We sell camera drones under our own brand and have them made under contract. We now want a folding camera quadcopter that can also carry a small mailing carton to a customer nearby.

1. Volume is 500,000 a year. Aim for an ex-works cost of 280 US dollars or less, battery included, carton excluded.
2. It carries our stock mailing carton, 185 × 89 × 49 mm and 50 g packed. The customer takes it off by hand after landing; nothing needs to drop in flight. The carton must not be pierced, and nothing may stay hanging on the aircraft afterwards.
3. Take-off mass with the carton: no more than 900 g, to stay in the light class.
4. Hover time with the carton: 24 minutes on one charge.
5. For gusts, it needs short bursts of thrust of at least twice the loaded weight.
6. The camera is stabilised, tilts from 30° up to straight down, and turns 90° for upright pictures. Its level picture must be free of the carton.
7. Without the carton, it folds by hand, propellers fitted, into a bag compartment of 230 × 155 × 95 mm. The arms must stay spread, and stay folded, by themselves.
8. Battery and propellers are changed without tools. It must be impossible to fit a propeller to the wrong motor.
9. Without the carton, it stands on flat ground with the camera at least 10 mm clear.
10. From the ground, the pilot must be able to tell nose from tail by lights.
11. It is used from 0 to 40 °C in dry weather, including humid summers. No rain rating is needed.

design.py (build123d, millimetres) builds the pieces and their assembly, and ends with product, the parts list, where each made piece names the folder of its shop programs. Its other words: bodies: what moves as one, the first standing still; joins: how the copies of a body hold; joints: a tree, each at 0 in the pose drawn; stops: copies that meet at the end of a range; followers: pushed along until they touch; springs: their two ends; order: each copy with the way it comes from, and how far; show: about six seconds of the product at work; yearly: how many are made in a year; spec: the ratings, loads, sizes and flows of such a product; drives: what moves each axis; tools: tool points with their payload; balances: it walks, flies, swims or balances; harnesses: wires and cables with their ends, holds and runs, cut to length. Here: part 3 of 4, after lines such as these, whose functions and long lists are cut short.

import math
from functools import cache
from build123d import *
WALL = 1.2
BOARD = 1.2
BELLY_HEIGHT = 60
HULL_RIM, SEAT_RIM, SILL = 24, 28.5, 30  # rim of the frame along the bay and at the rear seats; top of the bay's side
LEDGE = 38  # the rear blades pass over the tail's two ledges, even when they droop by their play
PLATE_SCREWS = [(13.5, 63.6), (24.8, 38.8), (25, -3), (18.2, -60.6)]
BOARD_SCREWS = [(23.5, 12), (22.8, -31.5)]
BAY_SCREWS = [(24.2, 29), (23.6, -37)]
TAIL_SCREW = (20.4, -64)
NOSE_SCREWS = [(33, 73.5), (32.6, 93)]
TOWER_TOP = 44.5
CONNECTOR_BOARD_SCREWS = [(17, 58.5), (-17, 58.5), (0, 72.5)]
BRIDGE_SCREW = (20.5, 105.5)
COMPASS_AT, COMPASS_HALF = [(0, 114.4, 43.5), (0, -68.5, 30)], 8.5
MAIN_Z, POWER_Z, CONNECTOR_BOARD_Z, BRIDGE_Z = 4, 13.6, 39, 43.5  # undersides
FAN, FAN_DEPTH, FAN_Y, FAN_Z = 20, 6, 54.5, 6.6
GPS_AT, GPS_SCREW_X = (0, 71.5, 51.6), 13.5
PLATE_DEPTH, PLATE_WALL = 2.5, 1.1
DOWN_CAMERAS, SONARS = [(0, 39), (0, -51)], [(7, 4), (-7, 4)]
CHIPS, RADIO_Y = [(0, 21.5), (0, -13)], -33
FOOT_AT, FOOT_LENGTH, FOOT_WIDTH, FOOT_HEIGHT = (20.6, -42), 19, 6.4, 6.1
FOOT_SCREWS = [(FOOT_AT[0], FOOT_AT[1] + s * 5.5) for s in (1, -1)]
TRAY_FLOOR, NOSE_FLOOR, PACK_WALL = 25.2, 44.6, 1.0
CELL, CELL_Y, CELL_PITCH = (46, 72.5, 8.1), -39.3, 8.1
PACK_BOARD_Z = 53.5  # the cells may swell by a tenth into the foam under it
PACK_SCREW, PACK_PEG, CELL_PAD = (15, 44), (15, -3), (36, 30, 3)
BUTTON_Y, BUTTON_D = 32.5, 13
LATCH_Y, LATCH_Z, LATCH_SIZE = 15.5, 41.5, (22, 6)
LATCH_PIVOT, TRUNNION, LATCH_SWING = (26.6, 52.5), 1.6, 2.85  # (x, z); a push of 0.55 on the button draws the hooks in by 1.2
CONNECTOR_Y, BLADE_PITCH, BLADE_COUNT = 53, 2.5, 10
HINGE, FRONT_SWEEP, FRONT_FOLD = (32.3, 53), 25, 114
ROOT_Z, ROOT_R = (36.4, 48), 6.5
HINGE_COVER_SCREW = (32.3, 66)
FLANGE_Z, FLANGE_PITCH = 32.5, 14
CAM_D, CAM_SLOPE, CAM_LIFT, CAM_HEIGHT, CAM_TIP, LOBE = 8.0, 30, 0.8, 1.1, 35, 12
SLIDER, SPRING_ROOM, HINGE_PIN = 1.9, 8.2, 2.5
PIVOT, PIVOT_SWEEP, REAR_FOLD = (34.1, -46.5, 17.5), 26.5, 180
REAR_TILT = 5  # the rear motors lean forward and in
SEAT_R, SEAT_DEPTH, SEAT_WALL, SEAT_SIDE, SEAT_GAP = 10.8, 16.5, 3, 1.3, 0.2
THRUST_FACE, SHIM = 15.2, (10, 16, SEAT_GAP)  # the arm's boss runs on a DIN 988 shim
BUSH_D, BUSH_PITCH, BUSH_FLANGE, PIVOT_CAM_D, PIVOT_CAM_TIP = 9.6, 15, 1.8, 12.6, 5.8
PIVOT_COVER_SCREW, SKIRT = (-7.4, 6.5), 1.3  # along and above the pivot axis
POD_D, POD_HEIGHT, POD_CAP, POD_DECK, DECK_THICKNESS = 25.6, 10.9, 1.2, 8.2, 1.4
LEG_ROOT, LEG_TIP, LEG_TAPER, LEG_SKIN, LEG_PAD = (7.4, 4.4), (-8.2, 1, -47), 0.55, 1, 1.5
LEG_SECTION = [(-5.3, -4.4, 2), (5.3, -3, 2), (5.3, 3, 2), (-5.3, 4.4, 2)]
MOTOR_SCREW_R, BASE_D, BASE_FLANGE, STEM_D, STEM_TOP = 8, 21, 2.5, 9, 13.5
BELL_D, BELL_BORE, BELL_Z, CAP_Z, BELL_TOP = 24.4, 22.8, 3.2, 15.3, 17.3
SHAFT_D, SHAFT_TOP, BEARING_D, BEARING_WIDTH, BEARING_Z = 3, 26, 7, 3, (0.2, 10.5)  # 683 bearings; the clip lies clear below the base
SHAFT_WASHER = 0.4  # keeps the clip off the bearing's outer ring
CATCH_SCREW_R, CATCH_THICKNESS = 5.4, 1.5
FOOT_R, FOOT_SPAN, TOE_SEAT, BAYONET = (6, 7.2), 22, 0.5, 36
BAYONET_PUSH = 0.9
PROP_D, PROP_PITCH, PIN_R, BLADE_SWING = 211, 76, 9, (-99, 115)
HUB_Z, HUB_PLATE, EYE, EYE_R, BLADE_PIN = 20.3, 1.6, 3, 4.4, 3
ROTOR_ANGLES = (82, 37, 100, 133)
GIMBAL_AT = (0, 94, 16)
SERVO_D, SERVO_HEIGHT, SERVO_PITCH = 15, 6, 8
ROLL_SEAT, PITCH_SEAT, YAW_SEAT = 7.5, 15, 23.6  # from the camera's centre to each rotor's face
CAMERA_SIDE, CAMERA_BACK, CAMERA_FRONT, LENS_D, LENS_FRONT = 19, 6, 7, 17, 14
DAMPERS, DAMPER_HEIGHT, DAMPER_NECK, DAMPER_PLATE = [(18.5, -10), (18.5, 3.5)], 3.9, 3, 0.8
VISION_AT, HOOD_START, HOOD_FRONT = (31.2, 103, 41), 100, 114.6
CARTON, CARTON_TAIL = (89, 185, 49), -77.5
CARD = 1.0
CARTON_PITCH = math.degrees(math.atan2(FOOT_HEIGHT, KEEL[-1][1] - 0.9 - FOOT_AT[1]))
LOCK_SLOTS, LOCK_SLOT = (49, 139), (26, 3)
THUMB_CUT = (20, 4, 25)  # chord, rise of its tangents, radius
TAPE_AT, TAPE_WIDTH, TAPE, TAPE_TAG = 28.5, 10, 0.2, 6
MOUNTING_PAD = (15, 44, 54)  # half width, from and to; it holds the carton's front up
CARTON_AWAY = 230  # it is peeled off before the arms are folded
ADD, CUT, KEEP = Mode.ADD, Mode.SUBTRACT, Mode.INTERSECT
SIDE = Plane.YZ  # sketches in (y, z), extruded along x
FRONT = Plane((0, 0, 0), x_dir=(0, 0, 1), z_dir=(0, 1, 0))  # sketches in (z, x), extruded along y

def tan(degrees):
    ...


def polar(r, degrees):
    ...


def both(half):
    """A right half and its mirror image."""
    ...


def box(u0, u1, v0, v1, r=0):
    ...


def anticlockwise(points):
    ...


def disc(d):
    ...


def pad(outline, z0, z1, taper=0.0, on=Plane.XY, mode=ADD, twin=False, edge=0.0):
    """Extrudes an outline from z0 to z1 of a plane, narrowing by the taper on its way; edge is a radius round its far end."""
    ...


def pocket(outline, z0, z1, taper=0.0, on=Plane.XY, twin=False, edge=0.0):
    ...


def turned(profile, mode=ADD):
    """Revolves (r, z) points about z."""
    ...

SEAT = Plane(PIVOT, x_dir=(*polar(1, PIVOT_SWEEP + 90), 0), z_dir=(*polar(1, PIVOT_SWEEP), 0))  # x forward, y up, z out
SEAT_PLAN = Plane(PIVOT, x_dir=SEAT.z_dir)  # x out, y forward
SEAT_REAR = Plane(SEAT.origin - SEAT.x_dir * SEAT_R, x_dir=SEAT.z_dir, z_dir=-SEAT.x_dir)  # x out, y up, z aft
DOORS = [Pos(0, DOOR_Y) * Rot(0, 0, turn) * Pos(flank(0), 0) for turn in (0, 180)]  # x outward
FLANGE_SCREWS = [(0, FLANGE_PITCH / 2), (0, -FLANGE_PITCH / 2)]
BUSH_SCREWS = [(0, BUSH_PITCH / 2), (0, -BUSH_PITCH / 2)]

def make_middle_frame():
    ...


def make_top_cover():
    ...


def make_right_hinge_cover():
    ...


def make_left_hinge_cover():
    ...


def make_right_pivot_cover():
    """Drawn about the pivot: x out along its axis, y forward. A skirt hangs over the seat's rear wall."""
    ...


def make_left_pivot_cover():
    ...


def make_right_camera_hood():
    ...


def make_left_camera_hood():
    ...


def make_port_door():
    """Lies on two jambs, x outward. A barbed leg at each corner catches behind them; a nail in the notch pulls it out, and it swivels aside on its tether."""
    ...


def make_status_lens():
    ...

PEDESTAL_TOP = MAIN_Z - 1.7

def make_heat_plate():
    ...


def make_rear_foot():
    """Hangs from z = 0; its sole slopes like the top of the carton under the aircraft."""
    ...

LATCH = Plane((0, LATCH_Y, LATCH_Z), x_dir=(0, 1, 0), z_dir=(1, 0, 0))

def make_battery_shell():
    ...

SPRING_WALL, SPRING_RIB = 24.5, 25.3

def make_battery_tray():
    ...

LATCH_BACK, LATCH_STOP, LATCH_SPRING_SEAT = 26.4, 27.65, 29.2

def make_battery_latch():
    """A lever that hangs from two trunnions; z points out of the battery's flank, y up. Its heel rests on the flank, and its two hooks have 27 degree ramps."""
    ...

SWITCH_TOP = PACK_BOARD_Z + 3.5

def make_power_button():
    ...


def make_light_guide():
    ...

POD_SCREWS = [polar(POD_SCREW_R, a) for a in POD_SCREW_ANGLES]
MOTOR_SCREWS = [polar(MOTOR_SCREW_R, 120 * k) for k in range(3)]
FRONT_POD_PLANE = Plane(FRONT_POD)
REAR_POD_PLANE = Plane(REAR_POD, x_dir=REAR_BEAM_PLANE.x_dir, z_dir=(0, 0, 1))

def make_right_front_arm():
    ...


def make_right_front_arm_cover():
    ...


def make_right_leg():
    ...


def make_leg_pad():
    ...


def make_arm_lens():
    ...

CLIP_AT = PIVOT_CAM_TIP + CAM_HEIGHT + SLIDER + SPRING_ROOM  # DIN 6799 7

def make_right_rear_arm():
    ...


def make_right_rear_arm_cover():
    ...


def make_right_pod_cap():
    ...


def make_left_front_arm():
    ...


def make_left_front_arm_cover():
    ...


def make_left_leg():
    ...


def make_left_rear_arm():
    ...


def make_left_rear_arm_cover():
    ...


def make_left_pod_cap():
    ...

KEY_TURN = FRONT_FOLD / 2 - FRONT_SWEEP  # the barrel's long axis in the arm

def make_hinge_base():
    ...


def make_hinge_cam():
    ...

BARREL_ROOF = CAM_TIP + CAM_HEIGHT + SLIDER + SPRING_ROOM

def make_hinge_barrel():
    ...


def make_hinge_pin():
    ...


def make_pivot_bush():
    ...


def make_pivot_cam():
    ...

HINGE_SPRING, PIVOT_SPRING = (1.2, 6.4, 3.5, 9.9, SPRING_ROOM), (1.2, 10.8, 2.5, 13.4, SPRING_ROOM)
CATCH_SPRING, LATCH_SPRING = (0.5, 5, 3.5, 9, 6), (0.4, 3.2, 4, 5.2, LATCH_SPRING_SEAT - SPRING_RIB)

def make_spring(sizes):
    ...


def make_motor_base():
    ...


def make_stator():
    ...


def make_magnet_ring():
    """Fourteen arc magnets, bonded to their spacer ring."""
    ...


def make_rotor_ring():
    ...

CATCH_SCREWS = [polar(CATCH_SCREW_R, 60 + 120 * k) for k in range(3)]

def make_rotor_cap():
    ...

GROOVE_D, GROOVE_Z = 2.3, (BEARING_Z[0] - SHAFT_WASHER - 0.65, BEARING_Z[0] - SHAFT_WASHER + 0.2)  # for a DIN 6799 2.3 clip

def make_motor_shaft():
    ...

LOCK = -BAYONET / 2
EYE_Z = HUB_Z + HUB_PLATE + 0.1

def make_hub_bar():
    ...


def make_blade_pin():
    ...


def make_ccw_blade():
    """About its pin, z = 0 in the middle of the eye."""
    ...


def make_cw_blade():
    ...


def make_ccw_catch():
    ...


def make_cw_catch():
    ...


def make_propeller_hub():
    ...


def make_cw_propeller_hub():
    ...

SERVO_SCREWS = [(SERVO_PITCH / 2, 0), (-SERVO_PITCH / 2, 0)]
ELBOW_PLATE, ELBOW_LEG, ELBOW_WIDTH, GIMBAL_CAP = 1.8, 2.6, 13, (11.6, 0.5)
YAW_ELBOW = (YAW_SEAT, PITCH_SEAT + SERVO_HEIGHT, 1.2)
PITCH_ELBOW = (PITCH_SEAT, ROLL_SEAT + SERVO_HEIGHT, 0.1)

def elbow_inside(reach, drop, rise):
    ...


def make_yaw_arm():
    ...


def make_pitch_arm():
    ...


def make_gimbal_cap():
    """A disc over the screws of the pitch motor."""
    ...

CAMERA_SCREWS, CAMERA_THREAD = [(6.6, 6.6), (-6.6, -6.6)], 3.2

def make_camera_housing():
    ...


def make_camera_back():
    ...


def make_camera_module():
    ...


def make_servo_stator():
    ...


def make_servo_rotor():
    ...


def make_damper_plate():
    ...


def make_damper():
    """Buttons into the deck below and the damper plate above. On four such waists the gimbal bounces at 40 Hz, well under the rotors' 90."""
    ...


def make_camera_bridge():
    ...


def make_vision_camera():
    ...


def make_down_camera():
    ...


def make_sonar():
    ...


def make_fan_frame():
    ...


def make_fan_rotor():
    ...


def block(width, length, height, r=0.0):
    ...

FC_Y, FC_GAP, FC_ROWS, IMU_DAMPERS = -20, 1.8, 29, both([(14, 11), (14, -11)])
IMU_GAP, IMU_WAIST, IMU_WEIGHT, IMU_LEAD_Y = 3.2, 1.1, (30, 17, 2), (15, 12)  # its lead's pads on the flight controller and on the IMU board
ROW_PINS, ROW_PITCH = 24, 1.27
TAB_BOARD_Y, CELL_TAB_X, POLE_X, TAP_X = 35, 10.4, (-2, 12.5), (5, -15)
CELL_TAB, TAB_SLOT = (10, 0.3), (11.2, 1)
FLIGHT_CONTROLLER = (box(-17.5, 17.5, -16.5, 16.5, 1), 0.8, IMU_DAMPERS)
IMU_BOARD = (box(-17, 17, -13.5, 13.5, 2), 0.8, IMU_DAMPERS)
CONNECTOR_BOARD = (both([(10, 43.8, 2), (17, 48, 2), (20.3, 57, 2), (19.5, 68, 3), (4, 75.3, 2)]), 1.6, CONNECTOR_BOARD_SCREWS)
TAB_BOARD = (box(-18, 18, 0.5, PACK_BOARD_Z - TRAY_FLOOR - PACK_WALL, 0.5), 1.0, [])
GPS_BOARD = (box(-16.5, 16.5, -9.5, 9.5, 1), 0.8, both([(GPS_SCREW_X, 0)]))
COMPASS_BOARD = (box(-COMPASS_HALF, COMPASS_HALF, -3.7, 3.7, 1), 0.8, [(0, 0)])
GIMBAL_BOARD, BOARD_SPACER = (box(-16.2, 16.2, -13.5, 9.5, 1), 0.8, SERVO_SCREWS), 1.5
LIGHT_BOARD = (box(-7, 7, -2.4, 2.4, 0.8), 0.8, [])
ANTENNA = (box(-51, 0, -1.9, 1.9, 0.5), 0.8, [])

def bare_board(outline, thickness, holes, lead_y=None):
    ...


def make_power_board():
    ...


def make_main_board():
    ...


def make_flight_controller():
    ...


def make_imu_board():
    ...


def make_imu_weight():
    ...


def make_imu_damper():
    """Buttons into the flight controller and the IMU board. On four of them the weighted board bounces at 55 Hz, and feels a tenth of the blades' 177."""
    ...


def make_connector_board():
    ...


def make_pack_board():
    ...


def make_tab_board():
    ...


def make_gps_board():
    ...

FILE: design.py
def make_compass_board():
    return bare_board(*COMPASS_BOARD)


def make_gimbal_board():
    return bare_board(*GIMBAL_BOARD)


def make_light_board():
    return bare_board(*LIGHT_BOARD)


def make_antenna():
    return bare_board(*ANTENNA)


def folded(path, thickness, radius):
    """Section of a bent sheet whose outer face follows the path, anticlockwise, with square bends."""
    outer = [path[0], *((*p, radius + thickness) for p in path[1:-1]), path[-1]]
    ways = [(Vector(b) - Vector(a)).normalized() for a, b in zip(path, path[1:])]
    sums = [ways[0], *(a + b for a, b in zip(ways, ways[1:])), ways[-1]]
    inner = [(p[0] - s.Y * thickness, p[1] + s.X * thickness, radius if p[2:] else 0) for p, s in zip(outer, sums)]
    return [*outer, *inner[::-1]]


CAN, CAN_SHEET, CAN_RELIEF = (32, 18, 1.7), 0.2, 0.7


@cache
def make_shield_can():
    with BuildPart() as can:
        x, y, h = CAN[0] / 2, CAN[1] / 2, CAN[2]
        pad(folded([(x, 0), (x, h), (-x, h), (-x, 0)], CAN_SHEET, CAN_SHEET), CAN_RELIEF - y, y - CAN_RELIEF, on=Plane.XZ)
        pad(folded([(y, 0), (y, h), (-y, h), (-y, 0)], CAN_SHEET, CAN_SHEET), CAN_RELIEF - x, x - CAN_RELIEF, on=SIDE)
    return can.part


def make_pin_row():
    with BuildPart() as row:
        pad(box(-15.4, 15.4, -0.7, 0.7), 0.6, FC_GAP - 0.6)
        with BuildSketch():
            with GridLocations(ROW_PITCH, 1, ROW_PINS, 1):
                Rectangle(0.6, 1.8)
        extrude(amount=FC_GAP)
    return row.part


PLUG_BASE = NOSE_FLOOR - CONNECTOR_BOARD_Z - CONNECTOR_BOARD[1]


def blade_row(z, height, play, mode):
    with BuildSketch(Plane.XY.offset(z)) as blades:
        with GridLocations(BLADE_PITCH, 1, BLADE_COUNT, 1):
            Rectangle(0.6 + play, 3.6 + play)
    extrude(blades.sketch, amount=height, mode=mode)


def make_battery_plug():
    with BuildPart() as plug:
        pad(box(-15, 15, -3, 3, 0.5), 0, PLUG_BASE)
        blade_row(PLUG_BASE, 5, 0, ADD)
    return plug.part


def make_battery_socket():
    with BuildPart() as socket:
        pad(box(-15, 15, -3, 3, 0.5), 0, PACK_BOARD_Z - NOSE_FLOOR - 0.1)
        blade_row(0, 5.4, 0.06, CUT)
    return socket.part


def make_cell():
    """Its tabs pass through the tab board and are soldered from outside; a crease gives them slack as the stack swells."""
    width, length, height = CELL
    tab = [(length, 0), (length + 0.3, 0), (length + 1, 0.9), (length + 1.7, 0), (TAB_BOARD_Y + TAB_BOARD[1] + 0.8 - CELL_Y, 0)]
    with BuildPart() as cell:
        pad(box(0, height, -width / 2, width / 2, 2), 0, length, on=FRONT)
        pad([(y, z + (height + s * CELL_TAB[1]) / 2) for s in (1, -1) for y, z in tab[::s]], CELL_TAB_X - CELL_TAB[0] / 2, CELL_TAB_X + CELL_TAB[0] / 2, on=SIDE, twin=True)
    return cell.part


def make_cell_pad():
    return block(*CELL_PAD, 2)


def make_switch_body():
    with BuildPart() as body:
        pad(box(-2.6, 2.6, -2.6, 2.6, 0.5), 0, 1.5)
        pocket(disc(2.06), 1.5, 0.5)
    return body.part


def make_switch_plunger():
    with BuildPart() as plunger:
        pad(disc(2), 0.9, SWITCH_TOP - PACK_BOARD_Z - 1)
    return plunger.part


# ---- Carton; z = 0 is the outside of its lid, which faces down, and y = 0 its tail end
END_RELIEF, TUCK = 3.4, 16


def lock_slot(fold, lid, y):
    """A slot from the tuck's fold into the lid, with a curved thumb cut on the lid's side."""
    (chord, rise, radius), half = THUMB_CUT, LOCK_SLOT[0] / 2
    return anticlockwise([(fold, y - half), (lid, y - half), (lid, y - chord / 2), (lid + math.copysign(rise, lid - fold), y, radius),
                          (lid, y + chord / 2), (lid, y + half), (fold, y + half)])


@cache
def make_carton():
    width, length, height = CARTON
    x = width / 2
    with BuildPart() as carton:
        wrap = [(2 * CARD - x, TUCK), (2 * CARD - x, 0), (x, 0), (x, height), (-x, height), (-x, 0.5)]
        pad(folded(wrap, CARD, CARD), -2 * CARD, 2 * CARD - length, on=Plane.XZ)
        ends = [(length - TUCK, 1.2 * CARD), (length, 1.2 * CARD), (length, height), (0, height), (0, 1.2 * CARD), (TUCK, 1.2 * CARD)]
        pad(folded(ends, CARD, CARD), END_RELIEF + CARD - x, x - END_RELIEF + CARD, on=SIDE)
        for y in LOCK_SLOTS:
            pocket(lock_slot(1.5 * CARD - x, 4 * CARD - x + 0.6, y), -1, 2 * CARD + 0.1)
    return carton.part


@cache
def make_tape():
    """Goes round the carton; its two ends are stuck to the rear feet, and a pinched tag stands out beside the lid."""
    x, top, foot = CARTON[0] / 2, CARTON[2], FOOT_AT[0] + FOOT_WIDTH / 2
    outside = [(x + TAPE, -TAPE, 0.5), (x + TAPE, top + TAPE, 2 * CARD + TAPE), (foot - 0.42 + TAPE, top + TAPE), (foot - 0.04 + TAPE, top + 5.5)]
    inside = [(foot - 0.04, top + 5.5), (foot - 0.43, top), (x, top, 2 * CARD), (x, 0, 0.3)]
    with BuildPart() as tape:
        pad([(0, -TAPE), *outside, *inside, (0, 0)], 0, -TAPE_WIDTH, on=Plane.XZ, twin=True)
        pad(box(-x - TAPE_TAG, -x, -TAPE, TAPE), 0, -TAPE_WIDTH, on=Plane.XZ)
    return tape.part


def make_mounting_pad():
    """Double-sided foam tape, squeezed in the wedge between the belly and the carton."""
    half, *ends = MOUNTING_PAD
    underside = [(y, (y - FOOT_AT[1]) * tan(CARTON_PITCH) - FOOT_HEIGHT - PLATE_DEPTH) for y in ends]
    with BuildPart() as foam:
        pad([*underside, *((y, -PLATE_DEPTH) for y in ends[::-1])], -half, half, on=SIDE)
    return foam.part


# ---- Standard parts
def make_screw(d, length, head_d, head_height, point=0.3):
    """Pan or cap head; without a height, countersunk."""
    r, rim = d / 2, head_d / 2
    head_profile = [(r, 0), (rim, 0), (rim, head_height - 0.5), (rim - 0.5, head_height)] if head_height else [(r, r - rim), (rim, 0)]
    with BuildPart() as screw:
        turned([(0, -length), (r - point, -length), (r, 2 * point - length), *head_profile, (0, head_height)])
        with BuildSketch(Plane.XY.offset(head_height)):
            RegularPolygon(0.75 if head_height else 0.55, 6, major_radius=False)
        extrude(amount=-0.8, mode=CUT)
    return screw.part


def make_ring(bore, outside, width):
    with BuildPart() as ring:
        turned(box(bore / 2, outside / 2, 0, width))
    return ring.part


def make_clip(groove, outside, thickness):
    with BuildPart() as clip:
        turned(box(groove / 2, outside / 2, 0, thickness))
        pocket([(0, -0.4 * groove), (outside, -0.5 * groove), (outside, 0.5 * groove), (0, 0.4 * groove)], 0, thickness)
    return clip.part


# ---- Places. Lists run right, left; the motors front right, front left, rear right, rear left.
def sides(place):
    """A place on the right and its counterpart on the left."""
    plane = Plane(place)
    origin, x_dir, z_dir = (Vector(-v.X, v.Y, v.Z) for v in (plane.origin, plane.x_dir, plane.z_dir))
    return [place, Plane(origin, x_dir=x_dir, z_dir=z_dir).location]


def each(places, *steps):
    return [place * step for place in places for step in steps]


def spots(points, z, turn=Location()):
    return [Pos(p[0], p[1], z) * turn for p in points]


def at(place, *point):
    return [round(v, 3) for v in (place * Pos(*point)).position]


def way(place, *direction):
    return [round(v, 5) for v in (place * Pos(Vector(direction).normalized())).position - place.position]


FLIP = Rot(180, 0, 0)
AIR = Pos(0, 0, BELLY_HEIGHT)
HINGES = sides(AIR * Pos(*HINGE))
FRONT_ARMS = sides(AIR * Pos(*HINGE) * Rot(0, 0, FRONT_SWEEP))
BARRELS = sides(FRONT_ARMS[0] * Rot(0, 0, KEY_TURN))
REAR_ARMS = sides(AIR * Pos(*PIVOT) * Rot(0, 0, PIVOT_SWEEP - 90) * Rot(0, -REAR_TILT, 0))
SEATS = sides(AIR * SEAT_PLAN.location)
PIVOTS = sides(AIR * SEAT.location * FLIP)
PODS = [*sides(FRONT_ARMS[0] * FRONT_POD_PLANE.location), *sides(REAR_ARMS[0] * REAR_POD_PLANE.location)]
MOTORS = each(PODS, Pos(0, 0, POD_DECK))
HANDS = (1, -1, -1, 1)  # 1 turns anticlockwise, seen from above
HUBS = [m * Rot(0, 0, a - math.degrees(math.atan2(*way(m, 1, 0, 0)[1::-1]))) for m, a in zip(MOTORS, ROTOR_ANGLES)]
BELLS = [h * Rot(0, 0, 90 - hand * LOCK) for h, hand in zip(HUBS, HANDS)]
BLADES = each(HUBS, Pos(PIN_R, 0, 0), Rot(0, 0, 180) * Pos(PIN_R, 0, 0))
LEG_WALL = [Vector(*centre) + Vector(polar(LEG_SECTION[0][0] + LEG_SKIN + taper, -FRONT_SWEEP)) for centre, taper in ((LEG_ROOT, 0), (LEG_TIP, LEG_TAPER))]
ANTENNA_WAY = (LEG_WALL[0] - LEG_WALL[1]).normalized()
ANTENNAS = sides(PODS[0] * Plane(LEG_WALL[0] + ANTENNA_WAY * 5, x_dir=ANTENNA_WAY, z_dir=Vector(polar(1, 90 - FRONT_SWEEP)).cross(ANTENNA_WAY)).location
                 * Pos(0, 0, ANTENNA[1]) * FLIP)
LIGHT_BOARDS = sides(PODS[0] * Pos(5.4, -2.3, POD_CAP))
GIMBAL = AIR * Pos(*GIMBAL_AT)
CAMERA = GIMBAL * Rot(-90, 0, 0)
DAMPER_TOP = YAW_SEAT + SERVO_HEIGHT
YAW_ARM = GIMBAL * Plane((PITCH_SEAT + SERVO_HEIGHT, 0, 0), x_dir=(0, 0, 1), z_dir=(1, 0, 0)).location
PITCH_ARM = GIMBAL * Plane((0, -ROLL_SEAT - SERVO_HEIGHT, 0), x_dir=(1, 0, 0), z_dir=(0, -1, 0)).location
SERVOS = [GIMBAL * Pos(0, 0, DAMPER_TOP) * FLIP, YAW_ARM * FLIP, PITCH_ARM * FLIP]  # yaw, pitch, roll
GIMBAL_BOARD_AT = GIMBAL * Pos(0, 0, DAMPER_TOP + DAMPER_PLATE + BOARD_SPACER)
FC_AT = AIR * Pos(0, FC_Y, POWER_Z + BOARD + FC_GAP)
IMU_AT = FC_AT * Pos(0, 0, FLIGHT_CONTROLLER[1] + IMU_GAP)
FOOT_SOLE = Pos(0, FOOT_AT[1], -PLATE_DEPTH - FOOT_HEIGHT) * Rot(CARTON_PITCH, 0, 0)
CARTON_AT = AIR * FOOT_SOLE * Pos(0, CARTON_TAIL - FOOT_AT[1] - CARTON[2] * tan(CARTON_PITCH), -CARTON[2])

if __name__ == "__main__":
    tapping = make_screw(1.7, 5, 3.2, 1.4, 0.65)
    sunk, sunk_tapping = make_screw(1.6, 4, 3, 0), make_screw(1.7, 5, 3.3, 0, 0.5)
    motor_screw, pan = make_screw(2, 4, 3.8, 2), make_screw(1.6, 5, 3.2, 1.3)
    inner_ring, outer_ring = make_ring(SHAFT_D, 4.3, BEARING_WIDTH), make_ring(4.4, BEARING_D, BEARING_WIDTH)
    hinge_spring, pivot_spring, catch_spring, latch_spring = map(make_spring, (HINGE_SPRING, PIVOT_SPRING, CATCH_SPRING, LATCH_SPRING))
    cw_blade, cw_catch = make_cw_blade(), make_cw_catch()
    blade_height = Pos(0, 0, EYE_Z + EYE / 2)
    latches = [AIR * LATCH.location, AIR * Pos(0, 2 * LATCH_Y) * Rot(0, 0, 180) * LATCH.location]
    assembly = Compound(children=[
        AIR * make_middle_frame(),  # Middle frame-1
        AIR * make_top_cover(),  # Top cover-1
        AIR * make_heat_plate(),  # Heat plate-1
        AIR * make_right_hinge_cover(),  # Right hinge cover-1
        AIR * make_left_hinge_cover(),  # Left hinge cover-1
        SEATS[0] * make_right_pivot_cover(),  # Right pivot cover-1
        SEATS[1] * make_left_pivot_cover(),  # Left pivot cover-1
        AIR * make_right_camera_hood(),  # Right camera hood-1
        AIR * make_left_camera_hood(),  # Left camera hood-1
        AIR * make_status_lens(),  # Status lens-1
        *[AIR * p * make_port_door() for p in DOORS],  # Port door
        *[p * make_rear_foot() for p in each([AIR], *spots(both([FOOT_AT]), -PLATE_DEPTH))],  # Rear foot
        *[AIR * p * tapping for p in spots(both(FOOT_SCREWS), PLATE_WALL - PLATE_DEPTH)],  # Foot screw
        *[AIR * p * tapping for p in spots(both(PLATE_SCREWS), -PLATE_WALL, FLIP)],  # Plate screw

        *[AIR * p * tapping for p in [*spots(both(BAY_SCREWS), TRAY_FLOOR - 1.6), *spots(both([TAIL_SCREW]), LEDGE - 1.6)]],  # Cover screw
        *[AIR * p * tapping for p in spots(both(NOSE_SCREWS), TOWER_TOP - WALL, FLIP)],  # Nose screw
        *[AIR * p * tapping for p in spots(both([HINGE_COVER_SCREW]), FLANGE_Z - WALL, FLIP)],  # Hinge cover screw
        *[p * sunk_tapping for p in sides(AIR * SEAT_REAR.location * Pos(*PIVOT_COVER_SCREW, SKIRT))],  # Pivot cover screw

        FRONT_ARMS[0] * make_right_front_arm(),  # Right front arm-1
        FRONT_ARMS[1] * make_left_front_arm(),  # Left front arm-1
        FRONT_ARMS[0] * make_right_front_arm_cover(),  # Right front arm cover-1
        FRONT_ARMS[1] * make_left_front_arm_cover(),  # Left front arm cover-1
        PODS[0] * make_right_leg(),  # Right leg-1
        PODS[1] * make_left_leg(),  # Left leg-1
        *[p * make_leg_pad() for p in sides(PODS[0] * Pos(*LEG_TIP) * Pos(0, 0, -LEG_PAD) * Rot(0, 0, -FRONT_SWEEP))],  # Leg pad
        *[p * make_arm_lens() for p in PODS[:2]],  # Arm lens
        *[p * make_light_board() for p in LIGHT_BOARDS],  # Light board
        *[p * make_antenna() for p in ANTENNAS],  # Antenna
        *[p * make_hinge_base() for p in HINGES],  # Hinge base
        *[p * make_hinge_pin() for p in HINGES],  # Hinge pin
        *[p * make_hinge_cam() for p in each(BARRELS, Pos(0, 0, CAM_TIP))],  # Hinge cam
        *[p * hinge_spring for p in each(BARRELS, Pos(0, 0, BARREL_ROOF - SPRING_ROOM))],  # Hinge spring
        *[p * make_hinge_barrel() for p in BARRELS],  # Hinge barrel
        *[p * make_screw(1.7, 4.5, 3.3, 0, 0.5) for p in each(HINGES, *spots(FLANGE_SCREWS, FLANGE_Z - 1, FLIP))],  # Hinge screw

        REAR_ARMS[0] * make_right_rear_arm(),  # Right rear arm-1
        REAR_ARMS[1] * make_left_rear_arm(),  # Left rear arm-1
        REAR_ARMS[0] * make_right_rear_arm_cover(),  # Right rear arm cover-1
        REAR_ARMS[1] * make_left_rear_arm_cover(),  # Left rear arm cover-1
        PODS[2] * make_right_pod_cap(),  # Right pod cap-1
        PODS[3] * make_left_pod_cap(),  # Left pod cap-1
        *[p * sunk_tapping for pair in (sides(pod * step) for pod in PODS[::2] for step in spots(POD_SCREWS, 0, FLIP)) for p in pair],  # Pod screw
        *[p * Rot(0, 0, turn) * make_pivot_bush() for p, turn in zip(PIVOTS, (0, 180))],  # Pivot bush
        *[p * make_screw(1.6, 5, 3, 0) for p in each(PIVOTS, *spots(BUSH_SCREWS, SEAT_GAP + 0.05, FLIP))],  # Bush screw
        *[p * make_ring(*SHIM) for p in PIVOTS],  # Pivot shim
        *[p * make_pivot_cam() for p in each(PIVOTS, Pos(0, 0, PIVOT_CAM_TIP))],  # Pivot cam
        *[p * pivot_spring for p in each(PIVOTS, Pos(0, 0, CLIP_AT - SPRING_ROOM))],  # Pivot spring
        *[p * make_clip(7, 14, 0.9) for p in sides(PIVOTS[0] * Pos(0, 0, CLIP_AT) * Rot(0, 0, 90))],  # Pivot clip

        *[p * make_motor_base() for p in MOTORS],  # Motor base
        *[p * motor_screw for p in each(MOTORS, *spots(MOTOR_SCREWS, -DECK_THICKNESS, FLIP))],  # Motor screw
        *[p * make_stator() for p in MOTORS],  # Motor stator
        *[p * outer_ring for p in each(MOTORS, *(Pos(0, 0, z) for z in BEARING_Z))],  # Bearing outer ring
        *[p * inner_ring for p in each(MOTORS, *(Pos(0, 0, z) for z in BEARING_Z))],  # Bearing inner ring
        *[p * make_motor_shaft() for p in BELLS],  # Motor shaft
        *[p * make_ring(SHAFT_D + 0.05, 4.2, SHAFT_WASHER) for p in each(MOTORS, Pos(0, 0, BEARING_Z[0] - SHAFT_WASHER))],  # Shaft washer
        *[p * make_clip(2.3, 6, 0.6) for p in each(MOTORS, Pos(0, 0, GROOVE_Z[0] + 0.03) * Rot(0, 0, 180))],  # Shaft clip
        *[p * make_rotor_cap() for p in BELLS],  # Rotor cap
        *[p * make_rotor_ring() for p in BELLS],  # Rotor ring
        *[p * make_magnet_ring() for p in BELLS],  # Motor magnets
        *[BELLS[k] * make_ccw_catch() for k in (0, 3)],  # CCW catch
        *[BELLS[k] * cw_catch for k in (1, 2)],  # CW catch
        *[p * make_screw(1.6, 3.5, 3, 0) for p in each(BELLS, *spots(CATCH_SCREWS, BELL_TOP + CATCH_THICKNESS))],  # Catch screw
        *[p * catch_spring for p in each(BELLS, Pos(0, 0, BELL_TOP))],  # Catch spring
        *[HUBS[k] * make_propeller_hub() for k in (0, 3)],  # Propeller hub
        *[HUBS[k] * make_cw_propeller_hub() for k in (1, 2)],  # CW propeller hub
        *[p * make_hub_bar() for p in HUBS],  # Hub bar
        *[p * make_blade_pin() for p in BLADES],  # Blade pin
        *[BLADES[k] * blade_height * make_ccw_blade() for k in (0, 1, 6, 7)],  # CCW blade
        *[BLADES[k] * blade_height * cw_blade for k in (2, 3, 4, 5)],  # CW blade

        AIR * make_battery_shell(),  # Battery shell-1
        AIR * make_battery_tray(),  # Battery tray-1
        *[AIR * Pos(0, CELL_Y, TRAY_FLOOR + PACK_WALL + k * CELL_PITCH) * make_cell() for k in range(3)],  # Cell
        AIR * Pos(0, TAB_BOARD_Y + 1, TRAY_FLOOR + PACK_WALL) * Rot(90, 0, 0) * make_tab_board(),  # Tab board-1
        AIR * Pos(0, 0, PACK_BOARD_Z) * make_pack_board(),  # Pack board-1
        *[AIR * p * tapping for p in spots(both([PACK_SCREW]), PACK_BOARD_Z, FLIP)],  # Pack screw
        AIR * Pos(0, 0, PACK_BOARD_Z - CELL_PAD[2]) * make_cell_pad(),  # Cell pad-1
        AIR * Pos(0, CONNECTOR_Y, NOSE_FLOOR + 0.1) * make_battery_socket(),  # Battery socket-1
        *[p * make_battery_latch() for p in latches],  # Battery latch
        *[p * latch_spring for p in each(latches, Pos(0, 0, SPRING_RIB))],  # Latch spring
        AIR * Pos(0, BUTTON_Y) * make_power_button(),  # Power button-1
        AIR * Pos(0, BUTTON_Y, PACK_BOARD_Z + 1) * make_switch_body(),  # Switch-1
        AIR * Pos(0, BUTTON_Y, PACK_BOARD_Z + 1) * make_switch_plunger(),  # Switch plunger-1
        AIR * make_light_guide(),  # Light guide-1

        AIR * Pos(0, 0, CONNECTOR_BOARD_Z) * make_connector_board(),  # Connector board-1
        AIR * Pos(0, CONNECTOR_Y, NOSE_FLOOR - PLUG_BASE) * make_battery_plug(),  # Battery plug-1
        *[AIR * p * tapping for p in spots(CONNECTOR_BOARD_SCREWS, NOSE_FLOOR - PLUG_BASE)],  # Connector board screw
        AIR * Pos(0, 0, POWER_Z) * make_power_board(),  # Power board-1
        *[AIR * p * tapping for p in spots(both(BOARD_SCREWS), POWER_Z + BOARD)],  # Power board screw
        *[FC_AT * Pos(0, s * FC_ROWS / 2, -FC_GAP) * make_pin_row() for s in (1, -1)],  # Pin row
        FC_AT * make_flight_controller(),  # Flight controller-1
        *[IMU_AT * p * make_imu_damper() for p in spots(IMU_DAMPERS, -IMU_GAP)],  # IMU damper
        IMU_AT * make_imu_board(),  # IMU board-1
        IMU_AT * Pos(0, 0, -IMU_WEIGHT[2]) * make_imu_weight(),  # IMU weight-1
        IMU_AT * Pos(0, 0, IMU_BOARD[1]) * make_shield_can(),  # Shield can-1
        AIR * Pos(0, 0, MAIN_Z) * make_main_board(),  # Main board-1
        *[AIR * p * tapping for p in spots(both(BOARD_SCREWS), MAIN_Z, FLIP)],  # Main board screw
        AIR * Pos(0, RADIO_Y, MAIN_Z) * FLIP * make_shield_can(),  # Shield can-2
        *[AIR * p * block(12, 12, 1.2) for p in spots(CHIPS, MAIN_Z, FLIP)],  # Processor
        *[AIR * p * block(11, 11, 0.5) for p in spots(CHIPS, PEDESTAL_TOP)],  # Thermal pad
        *[AIR * p * make_down_camera() for p in spots(DOWN_CAMERAS, MAIN_Z, FLIP)],  # Down camera
        *[AIR * p * make_sonar() for p in spots(SONARS, MAIN_Z, FLIP)],  # Sonar
        AIR * Pos(0, FAN_Y, FAN_Z + FAN / 2) * Rot(-90, 0, 0) * make_fan_frame(),  # Fan-1
        AIR * Pos(0, FAN_Y, FAN_Z + FAN / 2) * Rot(-90, 0, 0) * make_fan_rotor(),  # Fan rotor-1
        AIR * Pos(*GPS_AT) * make_gps_board(),  # GPS board-1
        AIR * Pos(*GPS_AT) * Pos(0, 0, GPS_BOARD[1]) * block(15, 15, 4, 1.5),  # Patch antenna-1
        *[AIR * Pos(*GPS_AT) * p * tapping for p in spots(GPS_BOARD[2], 0, FLIP)],  # GPS screw
        *[AIR * Pos(*p) * Rot(0, 0, turn) * make_compass_board() for p, turn in zip(COMPASS_AT, (0, 180))],  # Compass board
        *[AIR * Pos(*p) * Pos(0, 0, COMPASS_BOARD[1]) * tapping for p in COMPASS_AT],  # Compass screw
        AIR * make_camera_bridge(),  # Camera bridge-1
        *[AIR * p * tapping for p in spots(both([BRIDGE_SCREW]), BRIDGE_Z + WALL)],  # Bridge screw
        *[p * make_vision_camera() for p in sides(AIR * Pos(*VISION_AT) * Rot(-90, 0, 0))],  # Forward camera

        *[GIMBAL * p * make_damper() for p in spots(both(DAMPERS), DAMPER_TOP - DAMPER_HEIGHT)],  # Damper
        GIMBAL * Pos(0, 0, DAMPER_TOP) * make_damper_plate(),  # Damper plate-1
        GIMBAL_BOARD_AT * make_gimbal_board(),  # Gimbal board-1
        *[GIMBAL_BOARD_AT * p * make_ring(1.8, 3.5, BOARD_SPACER) for p in spots(SERVO_SCREWS, -BOARD_SPACER)],  # Board spacer
        *[GIMBAL_BOARD_AT * p * pan for p in spots(SERVO_SCREWS, GIMBAL_BOARD[1])],  # Gimbal board screw
        *[p * make_servo_stator() for p in SERVOS],  # Gimbal motor stator
        *[p * Rot(0, 0, turn) * make_servo_rotor() for p, turn in zip(SERVOS, (90, 0, 0))],  # Gimbal motor rotor
        YAW_ARM * make_yaw_arm(),  # Yaw arm-1
        YAW_ARM * Pos(0, 0, ELBOW_PLATE) * make_gimbal_cap(),  # Gimbal cap-1
        PITCH_ARM * make_pitch_arm(),  # Pitch arm-1
        *[p * sunk for p in each([YAW_ARM, PITCH_ARM], *spots(SERVO_SCREWS, ELBOW_PLATE))],  # Stator screw
        *[arm * Pos(elbow_inside(*sizes), y, -sizes[1]) * Rot(0, -90, 0) * make_screw(1.6, 5, 3, 0.55)
          for arm, sizes in ((YAW_ARM, YAW_ELBOW), (PITCH_ARM, PITCH_ELBOW)) for y, _ in SERVO_SCREWS],  # Rotor screw
        CAMERA * make_camera_back(),  # Camera back-1
        *[CAMERA * p * sunk for p in [*spots(SERVO_SCREWS, -CAMERA_BACK), *spots(CAMERA_SCREWS, -ROLL_SEAT, FLIP)]],  # Camera screw
        CAMERA * make_camera_housing(),  # Camera housing-1
        CAMERA * make_camera_module(),  # Camera module-1

        CARTON_AT * make_carton(),  # Carton-1
        CARTON_AT * Pos(0, TAPE_AT) * make_tape(),  # Tape-1
        AIR * make_mounting_pad(),  # Mounting pad-1
    ])


# ---- Product
def copies(name, *numbers):
    return [f"{name}-{k}" for k in numbers]


def first(name, count):
    return copies(name, *range(1, count + 1))


def share(name, k, count):
    """The k-th set of count copies."""
    return copies(name, *range((k - 1) * count + 1, k * count + 1))


def made(material, finish, *names, **more):
    return {name: {"folder": name.lower().replace(" ", "_"), "material": material, "finish": finish, **more} for name in names}


def handed(*names):
    return [f"{side} {name}" for name in names for side in SIDE_NAMES]


def bought(what, *names, **more):
    return {name: {"bought": what, **more} for name in names}


def tapped(points, z0, z1, d=1.6, pitch=0.35):
    return [{"male": False, "d": d, "pitch": pitch, "from": [*p, z0], "to": [*p, z1]} for p in points]


def shank(d, pitch, z0, z1):
    return [{"male": True, "d": d, "pitch": pitch, "from": [0, 0, z0], "to": [0, 0, z1]}]


def put(names, direction=None, travel=12, **more):
    step = {"put": [names] if isinstance(names, str) else names, **more}
    return {**step, "from": list(direction), "travel": travel} if direction else step


def group(name, *steps):
    return {"group": name, "steps": list(steps)}


def times(direction, length):
    return [round(v * length, 3) for v in direction]


SIDE_NAMES = ("Right", "Left")
ARM_NAMES = ("right front arm", "left front arm", "right rear arm", "left rear arm")
BLADE_COPIES = [*copies("CCW blade", 1, 2), *first("CW blade", 4), *copies("CCW blade", 3, 4)]
CATCH_COPIES = ("CCW catch-1", "CW catch-1", "CW catch-2", "CCW catch-2")
HUB_COPIES = ("Propeller hub-1", "CW propeller hub-1", "CW propeller hub-2", "Propeller hub-2")
UP, DOWN, FORE, AFT, RIGHT, LEFT = (0, 0, 1), (0, 0, -1), (0, 1, 0), (0, -1, 0), (1, 0, 0), (-1, 0, 0)
SWING_RADIUS = 500
GREY, DARK, BLACK = "#575c63 plastic", "#33363b plastic", "#1b1c1f plastic"
MOTOR_KIT = "frameless brushless outrunner motor 2008, 12 slots, 14 poles, 1400 rpm/V, 11.4 V"
SERVO = "brushless gimbal motor 15 x 6 with ball bearings and Hall angle sensors, 5 V 0.5 W"
SWITCH = "tactile switch 5.2 x 5.2 x 2.5, 2.5 N, 0.4 travel, with its own return spring"

pieces = {
    **made("PC-GF10", GREY, "Middle frame"),
    **made("PC-ABS", GREY, "Top cover", *handed("hinge cover", "pivot cover")),
    **made("TPE", GREY, "Port door"),
    **made("PC-ABS", DARK, "Rear foot", "Power button", "Battery latch", *handed("camera hood")),
    **made("PC-ABS V0", GREY, "Battery shell", "Battery tray"),
    **made("PA6-GF30", GREY, *handed("front arm", "front arm cover", "rear arm", "rear arm cover", "leg")),
    **made("PA6-GF30", DARK, "Propeller hub", "CW propeller hub", "Hub bar", "CCW blade", "CW blade", *handed("pod cap")),
    **made("PA6-GF30", BLACK, "CCW catch", "CW catch"),
    **made("PC", "#3fe8b4 plastic", "Status lens"),
    **made("PC", "#e8283c plastic", "Arm lens"),
    **made("PC", "clear", "Light guide"),
    **made("silicone", "black rubber", "Damper", "IMU damper"),
    **made("galvanised steel DX51D", "zinc steel", "IMU weight"),
    **made("rubber EPDM", "black rubber", "Leg pad"),
    **made("foam", "black foam", "Cell pad"),
    **made("aluminium A380", "#a9adb2 paint", "Heat plate"),
    **made("aluminium A380", "#6b7077 paint", "Yaw arm", "Pitch arm", "Camera back"),
    **made("aluminium A380", "#6b7077 paint", "Camera housing", threads=tapped(CAMERA_SCREWS, -CAMERA_BACK, 3 - CAMERA_BACK)),
    **made("aluminium A380", "aluminium", "Camera bridge"),
    **made("aluminium 5052-H32", "aluminium", "Damper plate", "Gimbal cap"),
    **made("nickel silver", "nickel", "Shield can"),
    **made("aluminium 6061-T6", "black anodised aluminium", "Motor base", threads=tapped(MOTOR_SCREWS, 0, BASE_FLANGE, 2, 0.4)),
    **made("aluminium 6061-T6", "aluminium", "Rotor cap", threads=tapped(CATCH_SCREWS, BELL_TOP, CAP_Z)),
    **made("mild steel S235", "nickel", "Rotor ring"),
    **made("stainless steel 420", "stainless steel", "Motor shaft", "Hinge base", "Hinge cam", "Hinge barrel", "Pivot cam"),
    **made("stainless steel 420", "stainless steel", "Pivot bush",
           threads=tapped(BUSH_SCREWS, SEAT_GAP + SEAT_WALL, SEAT_GAP + SEAT_WALL + BUSH_FLANGE)),
    **made("stainless steel 304", "stainless steel", "Hinge pin", "Blade pin", set=True),
    **made("spring steel", "steel", "Hinge spring", "Pivot spring"),
    **made("stainless steel 304", "stainless steel", "Catch spring", "Latch spring"),
    **made("FR4", "black", "Power board", "Main board", "Flight controller", "Connector board", "Pack board", "Tab board", "GPS board",
           "Compass board", "Gimbal board", "Light board", "Antenna", "IMU board"),
    **made("card", "#b58a52 card", "Carton"),
    **bought("adhesive strapping tape 10 mm", "Tape", material="PET", finish="#e2d9c8 plastic", flexible=True, grams=0.4),
    **bought("double-sided foam tape 30 x 10 x 1.3", "Mounting pad", material="foam", finish="black foam", grams=0.05),
    **bought("TAPPING 1.7x5", "Foot screw", "Plate screw", "Cover screw", "Nose screw", "Connector board screw", "Power board screw",
             "Main board screw", "Hinge cover screw", "Pack screw", "GPS screw", "Bridge screw"),
    **bought("non-magnetic A4 thread-forming screw 1.7 x 5", "Compass screw",
             material="stainless steel 316", finish="stainless steel", grams=0.15, threads=shank(1.7, -0.7, 0, -5)),
    **bought("countersunk thread-forming screw 1.7 x 5", "Pod screw", "Pivot cover screw",
             material="steel", finish="blackened steel", grams=0.09, threads=shank(1.7, -0.7, -0.8, -5)),
    **bought("countersunk thread-forming screw 1.7 x 4.5", "Hinge screw", material="steel", finish="steel", grams=0.08, threads=shank(1.7, -0.7, -0.8, -4.5)),
    # every machine screw is set with thread locker, which the joins leave out
    **bought("countersunk screw M1.6 x 3.5", "Catch screw", material="steel", finish="steel", grams=0.06, threads=shank(1.6, 0.35, -0.7, -3.5)),
    **bought("countersunk screw M1.6 x 4", "Stator screw", "Camera screw", material="steel", finish="steel", grams=0.07, threads=shank(1.6, 0.35, -0.7, -4)),
    **bought("countersunk screw M1.6 x 5", "Bush screw", material="steel", finish="steel", grams=0.08, threads=shank(1.6, 0.35, -0.7, -5)),
    **bought("wafer head screw M1.6 x 5", "Rotor screw", material="steel", finish="steel", grams=0.1, threads=shank(1.6, 0.35, 0, -5)),
    **bought("ISO4762 M2x4", "Motor screw"),
    **bought("ISO7045 M1.6x5", "Gimbal board screw"),
    **bought("surface-mount spacer 1.8 x 3.5 x 1.5", "Board spacer", material="brass", finish="tin", grams=0.09),
    **bought("shim ring DIN 988 10 x 16 x 0.2", "Pivot shim", material="steel", finish="steel", grams=0.19),
    **bought("brass shim washer 3 x 4.2 x 0.4", "Shaft washer", material="brass", finish="brass", grams=0.02),
    **bought("BEARING 683", "Bearing outer ring", "Bearing inner ring"),
    **bought("DIN6799 2.3", "Shaft clip"),
    **bought("DIN6799 7", "Pivot clip"),
    **bought(MOTOR_KIT, "Motor stator", material="steel", finish="copper", grams=12),
    **bought(MOTOR_KIT, "Motor magnets", material="steel", finish="nickel", grams=4),
    **bought(SERVO, "Gimbal motor stator", material="aluminium", finish="#6b7077 paint", grams=2.6, threads=tapped(SERVO_SCREWS, 0, 2.8)),
    **bought(SERVO, "Gimbal motor rotor", material="aluminium", finish="aluminium", grams=2.2, threads=tapped(SERVO_SCREWS, SERVO_HEIGHT, 3)),
    **bought("camera module 1/2.3 inch, 12 MP, 79 degree lens, with gyro, I2C control, 3.3 V 0.6 W", "Camera module", material="glass", finish=BLACK, grams=5),
    **bought("VGA camera module with lead, 3.3 V 0.1 W", "Forward camera", material="PC", finish=BLACK, grams=0.6),
    **bought("reflowable VGA camera module, 3.3 V 0.1 W", "Down camera", material="PC", finish=BLACK, grams=0.4),
    **bought("ultrasonic transducer 10 mm, 40 kHz", "Sonar", material="aluminium", finish=BLACK, grams=0.6),
    **bought("axial fan 20 x 20 x 6 with brushless motor, 5 V 0.4 W", "Fan", material="PBT", finish=BLACK, grams=2),
    **bought("axial fan 20 x 20 x 6 with brushless motor, 5 V 0.4 W", "Fan rotor", material="PBT", finish=BLACK, grams=0.8),
    **bought("lithium polymer pouch cell 3.8 V 3830 mAh, 8.1 x 46 x 72.5", "Cell", material="aluminium", finish="aluminium", grams=65),
    **bought("battery blade plug, 10 ways at 2.5 mm, 7 A a blade", "Battery plug", material="PBT", finish="brass", grams=1.8),
    **bought("battery blade socket, 10 ways at 2.5 mm, 7 A a contact", "Battery socket", material="PBT", finish=BLACK, grams=2.6),
    **bought(SWITCH, "Switch", "Switch plunger", material="PBT", finish=BLACK, grams=0.05),
    **bought("surface-mount board spacer header, 24 pins at 1.27 mm", "Pin row", material="brass", finish="tin", grams=0.4),
    **bought("video and vision processor with stacked LPDDR3, BGA 12 x 12, 2.5 W", "Processor", material="epoxy", finish=BLACK, grams=0.4),
    **bought("soft thermal pad 11 x 11, 5 W/mK, 0.75 thick and squeezed to 0.5", "Thermal pad", material="silicone", finish="#7fa6c9 plastic", grams=0.2),
    **bought("ceramic GNSS patch antenna 15 x 15 x 4", "Patch antenna", material="ceramic", finish="#d9b99b plastic", grams=4),
}

joins = [["Status lens-1", "Middle frame-1", "glue"], ["Fan-1", "Middle frame-1", "glue"], ["Tape-1", "Carton-1", "glue"], ["Mounting pad-1", "Carton-1", "glue"],
         ["Battery tray-1", "Battery shell-1", "weld"], ["Light guide-1", "Battery shell-1", "glue"], ["Cell-1", "Battery tray-1", "glue"],
         ["Cell-2", "Cell-1", "glue"], ["Cell-3", "Cell-2", "glue"], ["Cell pad-1", "Cell-3", "glue"], ["Camera module-1", "Camera housing-1", "glue"],
         *([c, "Tab board-1", "solder"] for c in first("Cell", 3)),
         *([c, "Pack board-1", "solder"] for c in ("Tab board-1", "Battery socket-1", "Switch-1")),
         *([c, "Main board-1", "solder"] for c in ("Shield can-2", *first("Processor", 2), *first("Down camera", 2), *first("Sonar", 2))),
         *([c, board, "solder"] for c in first("Pin row", 2) for board in ("Power board-1", "Flight controller-1")),
         *([c, board, "snap"] for c in first("IMU damper", 4) for board in ("Flight controller-1", "IMU board-1")), ["IMU weight-1", "IMU board-1", "glue"],
         *([c, "Gimbal board-1", "solder"] for c in first("Board spacer", 2)), ["Gimbal cap-1", "Yaw arm-1", "glue"],
         *([c, other, "snap"] for c in first("Damper", 4) for other in ("Middle frame-1", "Damper plate-1")),
         ["Shield can-1", "IMU board-1", "solder"], ["Battery plug-1", "Connector board-1", "solder"], ["Patch antenna-1", "GPS board-1", "solder"]]
bodies = {
    "airframe": ["Middle frame-1"],
    "battery": ["Battery shell-1", "Battery tray-1", *first("Cell", 3), "Tab board-1", "Pack board-1", *first("Pack screw", 2), "Cell pad-1", "Battery socket-1",
                *first("Latch spring", 2), "Switch-1", "Light guide-1"],
    "button": ["Power button-1", "Switch plunger-1"],
    "fan": ["Fan rotor-1"],
    "yaw": ["Gimbal motor rotor-1", "Yaw arm-1", "Gimbal cap-1", "Gimbal motor stator-2", *share("Stator screw", 1, 2), *share("Rotor screw", 1, 2)],
    "pitch": ["Gimbal motor rotor-2", "Pitch arm-1", "Gimbal motor stator-3", *share("Stator screw", 2, 2), *share("Rotor screw", 2, 2)],
    "camera": ["Gimbal motor rotor-3", "Camera back-1", "Camera housing-1", "Camera module-1", *first("Camera screw", 4)],
    "carton": ["Carton-1", "Tape-1", "Mounting pad-1"],
}
joints = [
    {"name": "carton", "type": "slide", "on": "airframe", "moves": "carton", "at": at(CARTON_AT, 0, TAPE_AT, CARTON[2]), "axis": FORE,
     "range": [0, CARTON_AWAY], "loose": True},
    {"name": "battery", "type": "slide", "on": "airframe", "moves": "battery", "at": at(AIR, 0, 0, SILL), "axis": UP, "range": [0, 40],
     "comes_out": True, "after": {"latch 1": LATCH_SWING, "latch 2": LATCH_SWING}, "holds_by": ["Battery latch-1", "Top cover-1"]},
    {"name": "button", "type": "slide", "on": "battery", "moves": "button", "at": at(AIR, 0, BUTTON_Y, SWITCH_TOP), "axis": DOWN, "range": [0, 0.4],
     "holds_by": ["Switch plunger-1", "Switch-1"]},
    {"name": "fan", "type": "hinge", "on": "airframe", "moves": "fan", "at": at(AIR, 0, FAN_Y + 3, FAN_Z + FAN / 2), "axis": FORE},
    # the gimbal's ranges are the controller's, and its stops lie past them
    {"name": "gimbal yaw", "type": "hinge", "on": "airframe", "moves": "yaw", "at": at(SERVOS[0], 0, 0, 4), "axis": UP, "range": [-15, 15]},
    {"name": "gimbal pitch", "type": "hinge", "on": "yaw", "moves": "pitch", "at": at(SERVOS[1], 0, 0, 4), "axis": RIGHT, "range": [-90, 30]},
    {"name": "gimbal roll", "type": "hinge", "on": "pitch", "moves": "camera", "at": at(SERVOS[2], 0, 0, 4), "axis": FORE, "range": [-35, 90]},
]
drives = [{"joint": "fan", "by": ["Fan-1", "Fan rotor-1"], "rated": 0.0001, "peak": 0.0002, "speed": 72000},
          *({"joint": f"gimbal {axis}", "by": [f"Gimbal motor stator-{k}", f"Gimbal motor rotor-{k}"], "rated": 0.003, "peak": 0.006, "speed": 90}
            for k, axis in enumerate(("yaw", "pitch", "roll"), 1))]


def stowed(k):
    """Rotor k turned square to its arm, and both blades laid back along it."""
    along = way(HUBS[k - 1].inverse() * MOTORS[k - 1], 1, 0, 0)
    return {f"rotor {k}": round(HANDS[k - 1] * (math.degrees(math.atan2(along[1], along[0])) + 90)) % 360, f"blade {2 * k - 1}": 80, f"blade {2 * k}": -80}


def latch_axis(s):
    return {"at": at(AIR, s * LATCH_PIVOT[0], LATCH_Y, LATCH_PIVOT[1]), "axis": [0, s, 0]}


stops, followers, springs, arm_groups, arm_steps, propeller_steps = [], [], [], [], [], []

for k, (side, s) in enumerate(zip(SIDE_NAMES, (1, -1)), 1):
    joins += [[f"{side} camera hood-1", "Middle frame-1", "glue"], [f"Port door-{k}", "Middle frame-1", "snap"],
              [f"Forward camera-{k}", "Camera bridge-1", "glue"], [f"Thermal pad-{k}", f"Processor-{k}", "glue"]]  # the pad is only tacky
    bodies[f"latch {k}"] = [f"Battery latch-{k}"]
    joints.append({"name": f"latch {k}", "type": "hinge", "on": "battery", "moves": f"latch {k}", **latch_axis(s), "range": [0, LATCH_SWING]})
    stops += [{"joint": f"latch {k}", "at": end, "between": [f"Battery latch-{k}", other]} for end, other in ((0, "Battery shell-1"), (LATCH_SWING, "Battery tray-1"))]
    springs.append({"copy": f"Latch spring-{k}", "from": ["battery", at(AIR, s * SPRING_RIB, LATCH_Y, LATCH_Z)],
                    "to": [f"latch {k}", at(AIR, s * LATCH_SPRING_SEAT, LATCH_Y, LATCH_Z)]})

for k, (arm, motor, hand) in enumerate(zip(ARM_NAMES, MOTORS, HANDS), 1):
    front, n = k <= 2, 2 - k % 2
    side, s = SIDE_NAMES[n - 1], 3 - 2 * n
    up, down = way(motor, *UP), way(motor, *DOWN)
    shell, strip, lid = f"{arm.capitalize()}-1", f"{arm.capitalize()} cover-1", f"{side} {'leg' if front else 'pod cap'}-1"
    base, stator, shaft, cap, ring, magnets = (f"{name}-{k}" for name in ("Motor base", "Motor stator", "Motor shaft", "Rotor cap", "Rotor ring", "Motor magnets"))
    outer, inner, pins = share("Bearing outer ring", k, 2), share("Bearing inner ring", k, 2), share("Blade pin", k, 2)
    blades, lid_screws = BLADE_COPIES[2 * k - 2:2 * k], copies("Pod screw", *(n + j + 4 * (not front) for j in (0, 2)))
    rotor, fold, cam = f"rotor {k}", arm.replace("arm", "fold"), arm.replace("arm", "cam")

    bodies[arm] = [shell, strip, lid, *lid_screws, base, stator, *outer, *share("Motor screw", k, 3)]
    bodies[rotor] = [shaft, cap, ring, magnets, *inner, f"Shaft washer-{k}", f"Shaft clip-{k}", CATCH_COPIES[k - 1], *share("Catch screw", k, 3), f"Catch spring-{k}"]
    bodies[f"hub {k}"] = [HUB_COPIES[k - 1], f"Hub bar-{k}", *pins]
    joins += [[strip, shell, "weld"], [stator, base, "glue"], [shaft, cap, "press"], [ring, cap, "press"], [magnets, ring, "glue"],
              *([c, base, "press"] for c in outer), *([c, HUB_COPIES[k - 1], "stake"] for c in pins), [f"Catch spring-{k}", CATCH_COPIES[k - 1], "press"],
              *([c, shaft, "press"] for c in inner)]  # the inner rings are a light push fit, kept by their balls, the cap and the clip
    # a tube in the base's open bore backs the upper inner ring as the shaft goes in; a flat punch then drives both rings of the lower bearing, with the shaft's top on the anvil
    build = [put(shell),
             group(f"motor {k}", put(base), put([outer[1], inner[1]], up), put(stator, up),
                   group(f"bell {k}", put(cap), put(shaft, down, 16), put(ring, down), put(magnets, down, 16),
                         put(CATCH_COPIES[k - 1], up), put(share("Catch screw", k, 3), up), put(f"Catch spring-{k}", up)),
                   put(f"@bell {k}", up, 20), put([outer[0], inner[0]], down), put(f"Shaft washer-{k}", down), put(f"Shaft clip-{k}", way(motor, *RIGHT), 16)),
             put(f"@motor {k}", up), put(share("Motor screw", k, 3), down), put(strip, down)]
    if front:
        place, slider, fixed, spring = HINGES[n - 1], f"Hinge cam-{n}", f"Hinge base-{n}", f"Hinge spring-{n}"
        axis, travel, spring_end, origin = [0, 0, -s], FRONT_FOLD, BARREL_ROOF, at(place, 0, 0, sum(ROOT_Z) / 2)
        before, folded_stop = {f"{side.lower()} rear fold": REAR_FOLD}, [shell, "Top cover-1"]
        bodies[arm] += [f"{name}-{n}" for name in ("Leg pad", "Arm lens", "Light board", "Antenna", "Hinge barrel", "Hinge spring")]
        joins += [*([f"{name}-{n}", lid, "glue"] for name in ("Leg pad", "Light board", "Antenna")), [f"Arm lens-{n}", shell, "glue"],
                  [f"Hinge pin-{n}", fixed, "stake"]]
        build += [put(f"Arm lens-{n}", down),
                  group(f"leg {n}", put(lid), put(f"Leg pad-{n}", down), put(f"Antenna-{n}", way(ANTENNAS[n - 1], 1, 0, 0), 55), put(f"Light board-{n}", up)),
                  put(f"@leg {n}", down)]
        arm_steps += [put(f"@{arm}", way(FRONT_ARMS[n - 1], 1, 0, 0), 22),
                      group(f"hinge {n}", put(f"Hinge pin-{n}"), *(put(c, DOWN, 20) for c in (f"Hinge barrel-{n}", spring, slider, fixed))),
                      put(f"@hinge {n}", DOWN, 26), put(share("Hinge screw", n, 2), DOWN)]
    else:
        place, slider, fixed, spring = PIVOTS[n - 1], f"Pivot cam-{n}", f"Pivot bush-{n}", f"Pivot spring-{n}"
        inward, outward = way(place, *UP), way(place, *DOWN)
        axis, travel, spring_end, origin = times(outward, s), REAR_FOLD, CLIP_AT, at(place, 0, 0, 3)
        before, folded_stop = {}, [strip, "Middle frame-1"]
        bodies[arm] += [spring, f"Pivot clip-{n}"]
        build.append(put(lid, down))
        arm_steps += [put(fixed, path=[times(inward, 12), [0, 0, 35]]), put(share("Bush screw", n, 2), outward),
                      put(f"Pivot shim-{n}", outward), put(f"@{arm}", outward, 28),
                      put(slider, path=[times(inward, 15), [0, 0, 35]]), put(spring, path=[times(inward, 11), [0, 0, 35]]),
                      put(f"Pivot clip-{n}", UP, 35)]
    arm_groups.append(group(arm, *build, put(lid_screws, down, 6)))
    bodies[cam] = [slider]
    joints += [{"name": fold, "type": "hinge", "on": "airframe", "moves": arm, "at": origin, "axis": axis, "range": [0, travel],
                "holds_by": [slider, fixed], "lifted": True, "after": {"carton": CARTON_AWAY, **stowed(n), **stowed(n + 2), **before}},
               {"name": cam, "type": "slide", "on": arm, "moves": cam, "at": origin, "axis": way(place, *UP), "range": [0, CAM_LIFT + 0.1]},
               {"name": rotor, "type": "hinge", "on": arm, "moves": rotor, "at": at(motor, 0, 0, 8), "axis": times(up, hand)},
               {"name": f"bayonet {k}", "type": "slide", "on": rotor, "moves": f"hub {k}", "at": at(motor, 0, 0, EYE_Z + 2), "axis": down,
                "range": [0, HUB_Z - BELL_TOP - CATCH_THICKNESS]}]
    followers.append({"joint": cam, "between": [slider, fixed], "toward": -1})
    stops += [{"joint": fold, "at": 0, "between": [shell, "Middle frame-1"]}, {"joint": fold, "at": travel, "between": folded_stop}]
    springs += [{"copy": spring, "from": [cam, at(place, 0, 0, spring_end - SPRING_ROOM)], "to": [arm, at(place, 0, 0, spring_end)]},
                {"copy": f"Catch spring-{k}", "from": [rotor, at(motor, 0, 0, BELL_TOP)], "to": [f"hub {k}", at(motor, 0, 0, BELL_TOP + CATCH_SPRING[4])]}]
    # 6.8 mN m an ampere; a rotor lifts 1.8 N at 5,300 rpm with 0.023 N m, and 5.2 N at 9,000 rpm with 0.066 N m
    drives.append({"joint": rotor, "by": [stator, magnets], "rated": 0.04, "peak": 0.09, "speed": 54000})
    for j, blade in enumerate(blades, 2 * k - 1):
        bodies[f"blade {j}"] = [blade]
        joints.append({"name": f"blade {j}", "type": "hinge", "on": f"hub {k}", "moves": f"blade {j}", "at": at(BLADES[j - 1], 0, 0, EYE_Z + EYE / 2),
                       "axis": up, "range": sorted(times(BLADE_SWING, hand)), "holds_by": "load"})
    rise = {"at": at(motor, -SWING_RADIUS, 0, HUB_Z), "axis": way(motor, *FORE), "angle": math.degrees(BAYONET_PUSH / SWING_RADIUS)}
    propeller_steps += [group(f"propeller {k}", put(HUB_COPIES[k - 1]), put(blades, up), put(f"Hub bar-{k}", up), put(pins, up)),
                        put(f"@propeller {k}", turn=rise, path=[times(down, 0.2), times(up, 15)], at=at(motor, 0, 0, 0), lead=-hand * 0.2 * 360 / BAYONET)]
